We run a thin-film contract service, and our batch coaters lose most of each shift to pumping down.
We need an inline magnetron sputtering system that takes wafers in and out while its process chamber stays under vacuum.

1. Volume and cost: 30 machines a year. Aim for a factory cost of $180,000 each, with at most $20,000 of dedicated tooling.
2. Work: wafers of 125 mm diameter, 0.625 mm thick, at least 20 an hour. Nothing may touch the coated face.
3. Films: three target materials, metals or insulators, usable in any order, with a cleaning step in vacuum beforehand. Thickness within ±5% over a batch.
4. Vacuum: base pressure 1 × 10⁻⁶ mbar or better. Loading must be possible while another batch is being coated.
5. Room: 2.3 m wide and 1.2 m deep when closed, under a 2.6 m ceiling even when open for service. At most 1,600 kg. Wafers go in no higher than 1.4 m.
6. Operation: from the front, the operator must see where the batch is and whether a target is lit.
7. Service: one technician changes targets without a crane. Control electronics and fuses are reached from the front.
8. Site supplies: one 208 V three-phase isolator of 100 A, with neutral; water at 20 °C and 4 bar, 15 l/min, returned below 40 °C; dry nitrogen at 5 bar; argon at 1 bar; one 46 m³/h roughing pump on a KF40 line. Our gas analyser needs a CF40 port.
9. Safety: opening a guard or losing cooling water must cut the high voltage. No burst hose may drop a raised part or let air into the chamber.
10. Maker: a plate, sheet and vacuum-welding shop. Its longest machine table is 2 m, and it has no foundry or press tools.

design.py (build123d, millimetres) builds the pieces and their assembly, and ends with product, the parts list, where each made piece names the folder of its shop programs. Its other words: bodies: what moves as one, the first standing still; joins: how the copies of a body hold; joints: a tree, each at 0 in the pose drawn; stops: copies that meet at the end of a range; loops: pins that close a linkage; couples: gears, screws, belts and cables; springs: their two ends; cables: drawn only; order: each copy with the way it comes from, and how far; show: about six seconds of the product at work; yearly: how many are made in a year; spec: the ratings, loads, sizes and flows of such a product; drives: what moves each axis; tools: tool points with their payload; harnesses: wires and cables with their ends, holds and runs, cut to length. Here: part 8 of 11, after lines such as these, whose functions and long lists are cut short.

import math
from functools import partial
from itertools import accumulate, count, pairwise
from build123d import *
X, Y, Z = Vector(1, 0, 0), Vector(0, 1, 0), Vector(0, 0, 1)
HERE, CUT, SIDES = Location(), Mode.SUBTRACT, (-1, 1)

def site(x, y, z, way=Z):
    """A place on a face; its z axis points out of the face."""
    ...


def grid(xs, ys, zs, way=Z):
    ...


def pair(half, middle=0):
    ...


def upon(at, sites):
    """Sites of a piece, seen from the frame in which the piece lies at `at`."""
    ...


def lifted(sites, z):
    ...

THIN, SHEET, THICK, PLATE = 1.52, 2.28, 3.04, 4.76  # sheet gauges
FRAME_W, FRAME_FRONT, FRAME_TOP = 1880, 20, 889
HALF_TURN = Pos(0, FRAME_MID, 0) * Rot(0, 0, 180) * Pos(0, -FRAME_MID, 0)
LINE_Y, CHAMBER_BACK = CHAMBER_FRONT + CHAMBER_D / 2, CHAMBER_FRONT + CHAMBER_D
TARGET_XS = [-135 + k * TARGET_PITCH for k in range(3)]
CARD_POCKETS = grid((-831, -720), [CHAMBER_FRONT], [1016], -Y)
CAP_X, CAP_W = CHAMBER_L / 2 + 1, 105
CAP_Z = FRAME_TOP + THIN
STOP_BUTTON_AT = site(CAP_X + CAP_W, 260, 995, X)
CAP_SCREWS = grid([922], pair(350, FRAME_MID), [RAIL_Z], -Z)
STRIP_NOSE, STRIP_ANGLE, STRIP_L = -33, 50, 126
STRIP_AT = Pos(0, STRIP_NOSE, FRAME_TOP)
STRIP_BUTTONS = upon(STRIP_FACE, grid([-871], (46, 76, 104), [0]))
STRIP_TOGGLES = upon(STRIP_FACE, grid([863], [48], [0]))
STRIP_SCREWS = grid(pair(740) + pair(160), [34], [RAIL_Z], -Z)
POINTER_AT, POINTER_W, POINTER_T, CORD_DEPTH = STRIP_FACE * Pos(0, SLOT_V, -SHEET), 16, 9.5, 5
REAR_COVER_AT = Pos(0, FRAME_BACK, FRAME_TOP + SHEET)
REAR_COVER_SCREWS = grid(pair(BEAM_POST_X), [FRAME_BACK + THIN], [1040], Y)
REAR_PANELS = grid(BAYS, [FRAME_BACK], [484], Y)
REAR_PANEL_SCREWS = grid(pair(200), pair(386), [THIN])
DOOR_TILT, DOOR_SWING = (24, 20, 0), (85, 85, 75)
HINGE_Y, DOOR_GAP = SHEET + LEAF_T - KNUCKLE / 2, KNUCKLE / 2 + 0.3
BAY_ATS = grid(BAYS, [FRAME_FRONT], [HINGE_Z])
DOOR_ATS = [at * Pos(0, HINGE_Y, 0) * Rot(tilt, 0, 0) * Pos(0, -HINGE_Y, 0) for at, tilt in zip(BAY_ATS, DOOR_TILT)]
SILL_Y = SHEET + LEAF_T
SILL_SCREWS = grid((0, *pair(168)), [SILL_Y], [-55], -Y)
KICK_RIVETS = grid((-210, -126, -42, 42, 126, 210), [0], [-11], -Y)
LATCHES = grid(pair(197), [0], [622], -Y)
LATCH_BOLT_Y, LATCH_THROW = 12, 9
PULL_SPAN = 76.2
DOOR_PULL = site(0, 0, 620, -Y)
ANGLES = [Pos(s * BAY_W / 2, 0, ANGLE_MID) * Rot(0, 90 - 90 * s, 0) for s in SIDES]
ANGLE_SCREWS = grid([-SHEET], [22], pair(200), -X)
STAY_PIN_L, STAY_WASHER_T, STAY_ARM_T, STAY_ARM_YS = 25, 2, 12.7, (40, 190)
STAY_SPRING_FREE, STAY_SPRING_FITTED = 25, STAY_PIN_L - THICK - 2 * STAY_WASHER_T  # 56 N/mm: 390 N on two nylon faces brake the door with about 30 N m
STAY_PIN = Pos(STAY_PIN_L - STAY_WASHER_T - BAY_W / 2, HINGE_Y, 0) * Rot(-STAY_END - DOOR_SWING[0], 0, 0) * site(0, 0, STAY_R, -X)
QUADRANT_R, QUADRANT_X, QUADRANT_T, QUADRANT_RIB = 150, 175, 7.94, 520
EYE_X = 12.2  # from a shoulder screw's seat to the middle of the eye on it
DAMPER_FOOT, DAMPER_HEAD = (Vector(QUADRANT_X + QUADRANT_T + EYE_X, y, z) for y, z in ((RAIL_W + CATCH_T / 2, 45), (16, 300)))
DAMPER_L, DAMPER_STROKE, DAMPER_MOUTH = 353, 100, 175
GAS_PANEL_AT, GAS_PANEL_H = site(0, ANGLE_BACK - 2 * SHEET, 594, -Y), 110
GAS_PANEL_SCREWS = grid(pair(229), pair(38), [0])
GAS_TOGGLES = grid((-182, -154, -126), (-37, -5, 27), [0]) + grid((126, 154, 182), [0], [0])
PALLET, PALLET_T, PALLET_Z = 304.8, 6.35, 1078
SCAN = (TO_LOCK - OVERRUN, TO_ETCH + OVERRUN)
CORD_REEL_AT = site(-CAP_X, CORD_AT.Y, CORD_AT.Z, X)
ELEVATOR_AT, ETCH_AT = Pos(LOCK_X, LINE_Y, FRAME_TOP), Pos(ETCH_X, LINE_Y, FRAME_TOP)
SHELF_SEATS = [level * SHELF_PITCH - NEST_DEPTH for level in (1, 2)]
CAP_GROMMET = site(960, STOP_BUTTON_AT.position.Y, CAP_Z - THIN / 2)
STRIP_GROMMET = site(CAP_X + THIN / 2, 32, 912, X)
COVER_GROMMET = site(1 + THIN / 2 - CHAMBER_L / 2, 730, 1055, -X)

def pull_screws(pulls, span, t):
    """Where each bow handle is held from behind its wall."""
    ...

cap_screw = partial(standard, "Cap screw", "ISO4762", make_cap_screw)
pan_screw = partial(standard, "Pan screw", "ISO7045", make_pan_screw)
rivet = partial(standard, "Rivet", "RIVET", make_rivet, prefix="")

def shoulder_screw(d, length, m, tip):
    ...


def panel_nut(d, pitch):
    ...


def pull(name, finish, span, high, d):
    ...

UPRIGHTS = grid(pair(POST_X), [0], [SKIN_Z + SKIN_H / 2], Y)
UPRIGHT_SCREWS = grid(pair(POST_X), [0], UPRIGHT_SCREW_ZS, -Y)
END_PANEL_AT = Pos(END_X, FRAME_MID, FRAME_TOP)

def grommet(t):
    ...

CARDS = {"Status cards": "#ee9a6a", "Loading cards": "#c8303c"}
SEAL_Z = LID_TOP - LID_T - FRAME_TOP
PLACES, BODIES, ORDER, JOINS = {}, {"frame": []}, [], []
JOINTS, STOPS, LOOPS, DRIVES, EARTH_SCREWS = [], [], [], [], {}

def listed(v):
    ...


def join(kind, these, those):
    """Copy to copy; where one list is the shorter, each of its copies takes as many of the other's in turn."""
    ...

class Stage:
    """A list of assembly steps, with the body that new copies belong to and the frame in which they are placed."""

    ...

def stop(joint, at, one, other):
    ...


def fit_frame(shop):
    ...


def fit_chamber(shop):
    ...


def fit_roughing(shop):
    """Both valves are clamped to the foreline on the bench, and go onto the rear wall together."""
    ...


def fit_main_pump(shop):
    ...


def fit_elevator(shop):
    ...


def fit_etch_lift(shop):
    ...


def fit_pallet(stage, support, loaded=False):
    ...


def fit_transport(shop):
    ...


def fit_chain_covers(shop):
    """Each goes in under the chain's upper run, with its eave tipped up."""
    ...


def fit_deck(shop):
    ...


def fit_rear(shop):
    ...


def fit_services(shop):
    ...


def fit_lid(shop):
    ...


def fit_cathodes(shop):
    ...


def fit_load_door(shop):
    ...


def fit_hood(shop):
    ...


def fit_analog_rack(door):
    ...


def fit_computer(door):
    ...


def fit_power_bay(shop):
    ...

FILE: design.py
def fit_damper(bay, door):
    """It is pinned to the door on the bench."""
    span = DAMPER_HEAD - DAMPER_FOOT
    tube = door.on(site(*DAMPER_FOOT, span), "damper tube")
    door.step(tube.add("Damper tube") + tube.on(body="damper rod").add("Damper rod", [Pos(0, 0, span.length)]), Y)
    door.insert(shoulder_screw(10, 25, 8, 13), [site(*(DAMPER_HEAD - X * EYE_X), X)], 39, then=Y * 60)
    bay.joint("damper tube", "hinge", DAMPER_FOOT, X)
    tube.joint("damper rod", "slide", (0, 0, DAMPER_MOUTH), Z, (0, round(DAMPER_L - span.length, 2)))
    LOOPS.append({"between": ["damper rod", door.body], "at": bay.point(DAMPER_HEAD), "axis": listed(X)})


def fit_stay(rack, pin):
    """The spring squeezes the arc between two washers, against the shoulder screw's head. What comes back are the washers and the screw."""
    way = [Y * 80, X * (-140 - pin.position.X)]  # from the open back of the middle bay
    rack.put("Stay spring", [pin], way)
    washers = rack.put("Friction washer", upon(pin, grid([0], [0], (STAY_SPRING_FITTED, STAY_PIN_L - STAY_WASHER_T))), way)
    return washers, rack.put(shoulder_screw(10, STAY_PIN_L, 8, 13), [pin], [X * -40, *way])


def fit_door(shop, k, name):
    bay, shut, out = shop.on(BAY_ATS[k]), -DOOR_TILT[k], DOOR_SWING[k] - DOOR_TILT[k]
    angles = [copy for at, s in zip(ANGLES, SIDES) for copy in bay.put("Rack angle", [at], X * -s, 30)]
    bay.screw(pan_screw, (4, 8), ANGLE_SCREWS, ANGLES)
    if k == 2:
        face = bay.aside("gas panel", GAS_PANEL_AT)
        face.put("Gas panel")
        face.from_behind("Gas switch", GAS_TOGGLES, SHEET, (12, 1))
        bay.mount(face, -Y)
        bay.screw(pan_screw, (4, 8), GAS_PANEL_SCREWS, [GAS_PANEL_AT])
    bay.put("Sill plate", way=-Y)
    bay.screw(pan_screw, (4, 8), SILL_SCREWS)

    door = shop.aside(name, DOOR_ATS[k], name)
    sheet, pivot = door.put(name.capitalize()), [Pos(0, HINGE_Y, 0)]
    leaves = door.step(door.add("Door hinge moving leaf", pivot) + bay.add("Door hinge fixed leaf", pivot), Y)
    join("weld", leaves[:1], sheet)  # spot welds
    if k == 2:
        stays = door.put("Door quadrant", grid(pair(QUADRANT_X + QUADRANT_T / 2), [0], [0]), Y)
        join("weld", stays, sheet)  # MIG, stitched
        fit_damper(bay, door)
    for at, side in zip(LATCHES, ("left", "right")):
        latch, body = door.on(at), f"{name} {side} latch"
        parts = latch.add("Latch body") + latch.on(body=body).add("Latch slide")
        latch.step(parts, Z - Y, 60, turn={"at": latch.point((0, 21, 0)), "axis": latch.way(X), "angle": -60})
        join("snap", parts[:1], sheet)
        latch.joint(body, "slide", (0, 0, -LATCH_BOLT_Y), -Y, (0, LATCH_THROW), holds_by=parts)
    door.insert(pull("Door handle", "chrome", PULL_SPAN, 26, 8), [DOOR_PULL])
    door.screw(pan_screw, (4, 10), pull_screws([DOOR_PULL], PULL_SPAN, SHEET))
    if k < 2:
        (fit_analog_rack, fit_computer)[k](door)
    shop.mount(door, [-Y * 130, Z * 30, -Y * 250] if k < 2 else [-Z * 7, -Y * 110, Z * 70, -Y * 250])
    bay.put("Kick strip", way=-Y)
    bay.screw(rivet, (3, round(SILL_Y + SHEET, 2)), KICK_RIVETS)
    if k < 2:
        washers, stays = fit_stay(shop.on(body=name), DOOR_ATS[k] * STAY_PIN)
        catch = f"Stay arc-{k + 1}"
        holds_by = [washers[0], catch]  # a rack stays where it is left: tilted for its panel, or about level for its sockets
    else:
        bay.insert(shoulder_screw(10, 25, 8, 13), [site(*(DAMPER_FOOT + X * EYE_X), -X)], then=Y * 310 - X * 550)
        catch, holds_by = "Quadrant stop-1", "hand"  # shut, its latches hold it, and out, its weight in the quadrants
    bay.joint(name, "hinge", (0, HINGE_Y, 0), X, (shut, out), after={f"{name} {side} latch": LATCH_THROW for side in ("left", "right")}, holds_by=holds_by)
    stop(name, shut, sheet[0], angles[0])
    stop(name, out, stays[0], catch)


def fit_skin(shop):
    strip = shop.aside("station strip", STRIP_AT)
    sheet = strip.put("Station strip")
    slot = strip.on(POINTER_AT)
    join("weld", slot.put("Pointer track", way=-X, travel=1800), sheet)  # TIG tacks
    slot.on(body="pointer").put("Pointer", [Pos(TARGET_XS[0], 0, 0)], X, 1200)
    strip.from_behind("Jog button", STRIP_BUTTONS, SHEET, (6, 0.75))
    strip.from_behind("Toggle switch", STRIP_TOGGLES, SHEET, (6, 0.75))
    slot.joint("pointer", "slide", (TARGET_XS[0], 0, -CORD_DEPTH), X, SCAN)
    shop.mount(strip, -Y)
    shop.screw(pan_screw, (4, 45), STRIP_SCREWS)
    shop.insert("Upright spacer", UPRIGHT_SCREWS)
    shop.put("Upright", UPRIGHTS, -Y)
    shop.screw(cap_screw, (4, 25), UPRIGHT_SCREWS)
    for s, at, side, cheek in zip(SIDES, (HALF_TURN, HERE), ("left", "right"), ("Cap cheek", "Button cheek")):
        shop.put("End panel", [at * END_PANEL_AT], X * s, 150)
        if s > 0:
            join("snap", shop.insert(grommet(THIN), [CAP_GROMMET], 20), ["End panel-2"])
        cap = shop.aside(f"{side} cap", Pos(s * (CAP_X + CAP_W / 2), 0, CAP_Z))
        skin, x = cap.put("End cap"), s * (CAP_W - THIN) / 2
        cheeks = cap.put(cheek, [Pos(x, 0, 0)], X * s) + cap.put("Inner cap cheek", [Pos(-x, 0, 0)], X * -s)
        inside = cap.on(cap.at.inverse())
        if s > 0:
            join("weld", inside.put("Cord guide", way=-Z, travel=180), cheeks[1:])
        feet = cap.put("Cap foot", [Pos(0, screw.position.Y, 0) * Rot(0, 0, 90 - 90 * s) for screw in CAP_SCREWS], -Z)
        for these, those in ((cheeks, skin), (feet, cheeks[:1]), (feet, cheeks[1:])):
            join("weld", these, those)  # TIG, dressed flush
        if s > 0:
            join("snap", inside.insert(grommet(THIN), [STRIP_GROMMET], 20, -1), cheeks[1:])
            inside.from_front("Stop button", [STOP_BUTTON_AT], THIN, (22, 1), 50)
        else:
            inside.insert("Cord reel", lifted([CORD_REEL_AT], -THIN), 30, -1)
            inside.insert(panel_nut(6, 0.75), [CORD_REEL_AT * Rot(0, 0, STRIP_ANGLE)])
        shop.mount(cap, [X * s * 12, Z * 3, X * s * 150])
        shop.screw(cap_screw, (6, 45), CAP_SCREWS, [at], then=X * -100 * s)
    shop.put("Rear cover", [REAR_COVER_AT], Y, 400)
    shop.screw(pan_screw, (5, 10), REAR_COVER_SCREWS)
    join("snap", shop.insert(grommet(THIN), [COVER_GROMMET], 20), ["Rear cover-1"])
    for piece, at in zip(CARDS, CARD_POCKETS):
        holder = shop.aside(piece.lower(), at)
        pocket = holder.put("Card pocket")
        join("rests", holder.put(piece, way=Y, travel=75), pocket)
        shop.mount(holder, -Y)
        join("glue", pocket, ["Front wall-1"])
    for k, name in enumerate(("left door", "middle door", "right door")):
        fit_door(shop, k, name)
    shop.insert("Foreline panel", REAR_PANELS[:1])
    shop.insert("Rear panel", REAR_PANELS[1:])
    shop.screw(pan_screw, (5, 10), REAR_PANEL_SCREWS, REAR_PANELS)


# The elevator's five heights: sealed, and each shelf 8 over and 8 under the pallet's underside
ELEVATOR_HEIGHTS = [0] + [PALLET_Z + over - (FRAME_TOP + SEAL_Z + seat) for seat in SHELF_SEATS for over in (8, -8)]
PICK_UP = ELEVATOR_HEIGHTS[2]

machine = Stage(ORDER)
for fit in (fit_frame, fit_deck, fit_chamber, fit_roughing, fit_main_pump, fit_transport, fit_elevator, fit_etch_lift, fit_chain_covers, fit_rear, fit_services, fit_power_bay):
    fit(machine)
fit_pallet(machine.on(Pos(TARGET_XS[0], LINE_Y, PALLET_Z), "scan"), [f"Carrier pin-{k + 1}" for k in range(4)], loaded=True)
fit_pallet(machine.on(ELEVATOR_AT * Pos(0, 0, SEAL_Z + SHELF_SEATS[1]), "elevator"), ["Elevator shelf-2"])
for fit in (fit_lid, fit_cathodes, fit_load_door, fit_hood, fit_skin):
    fit(machine)
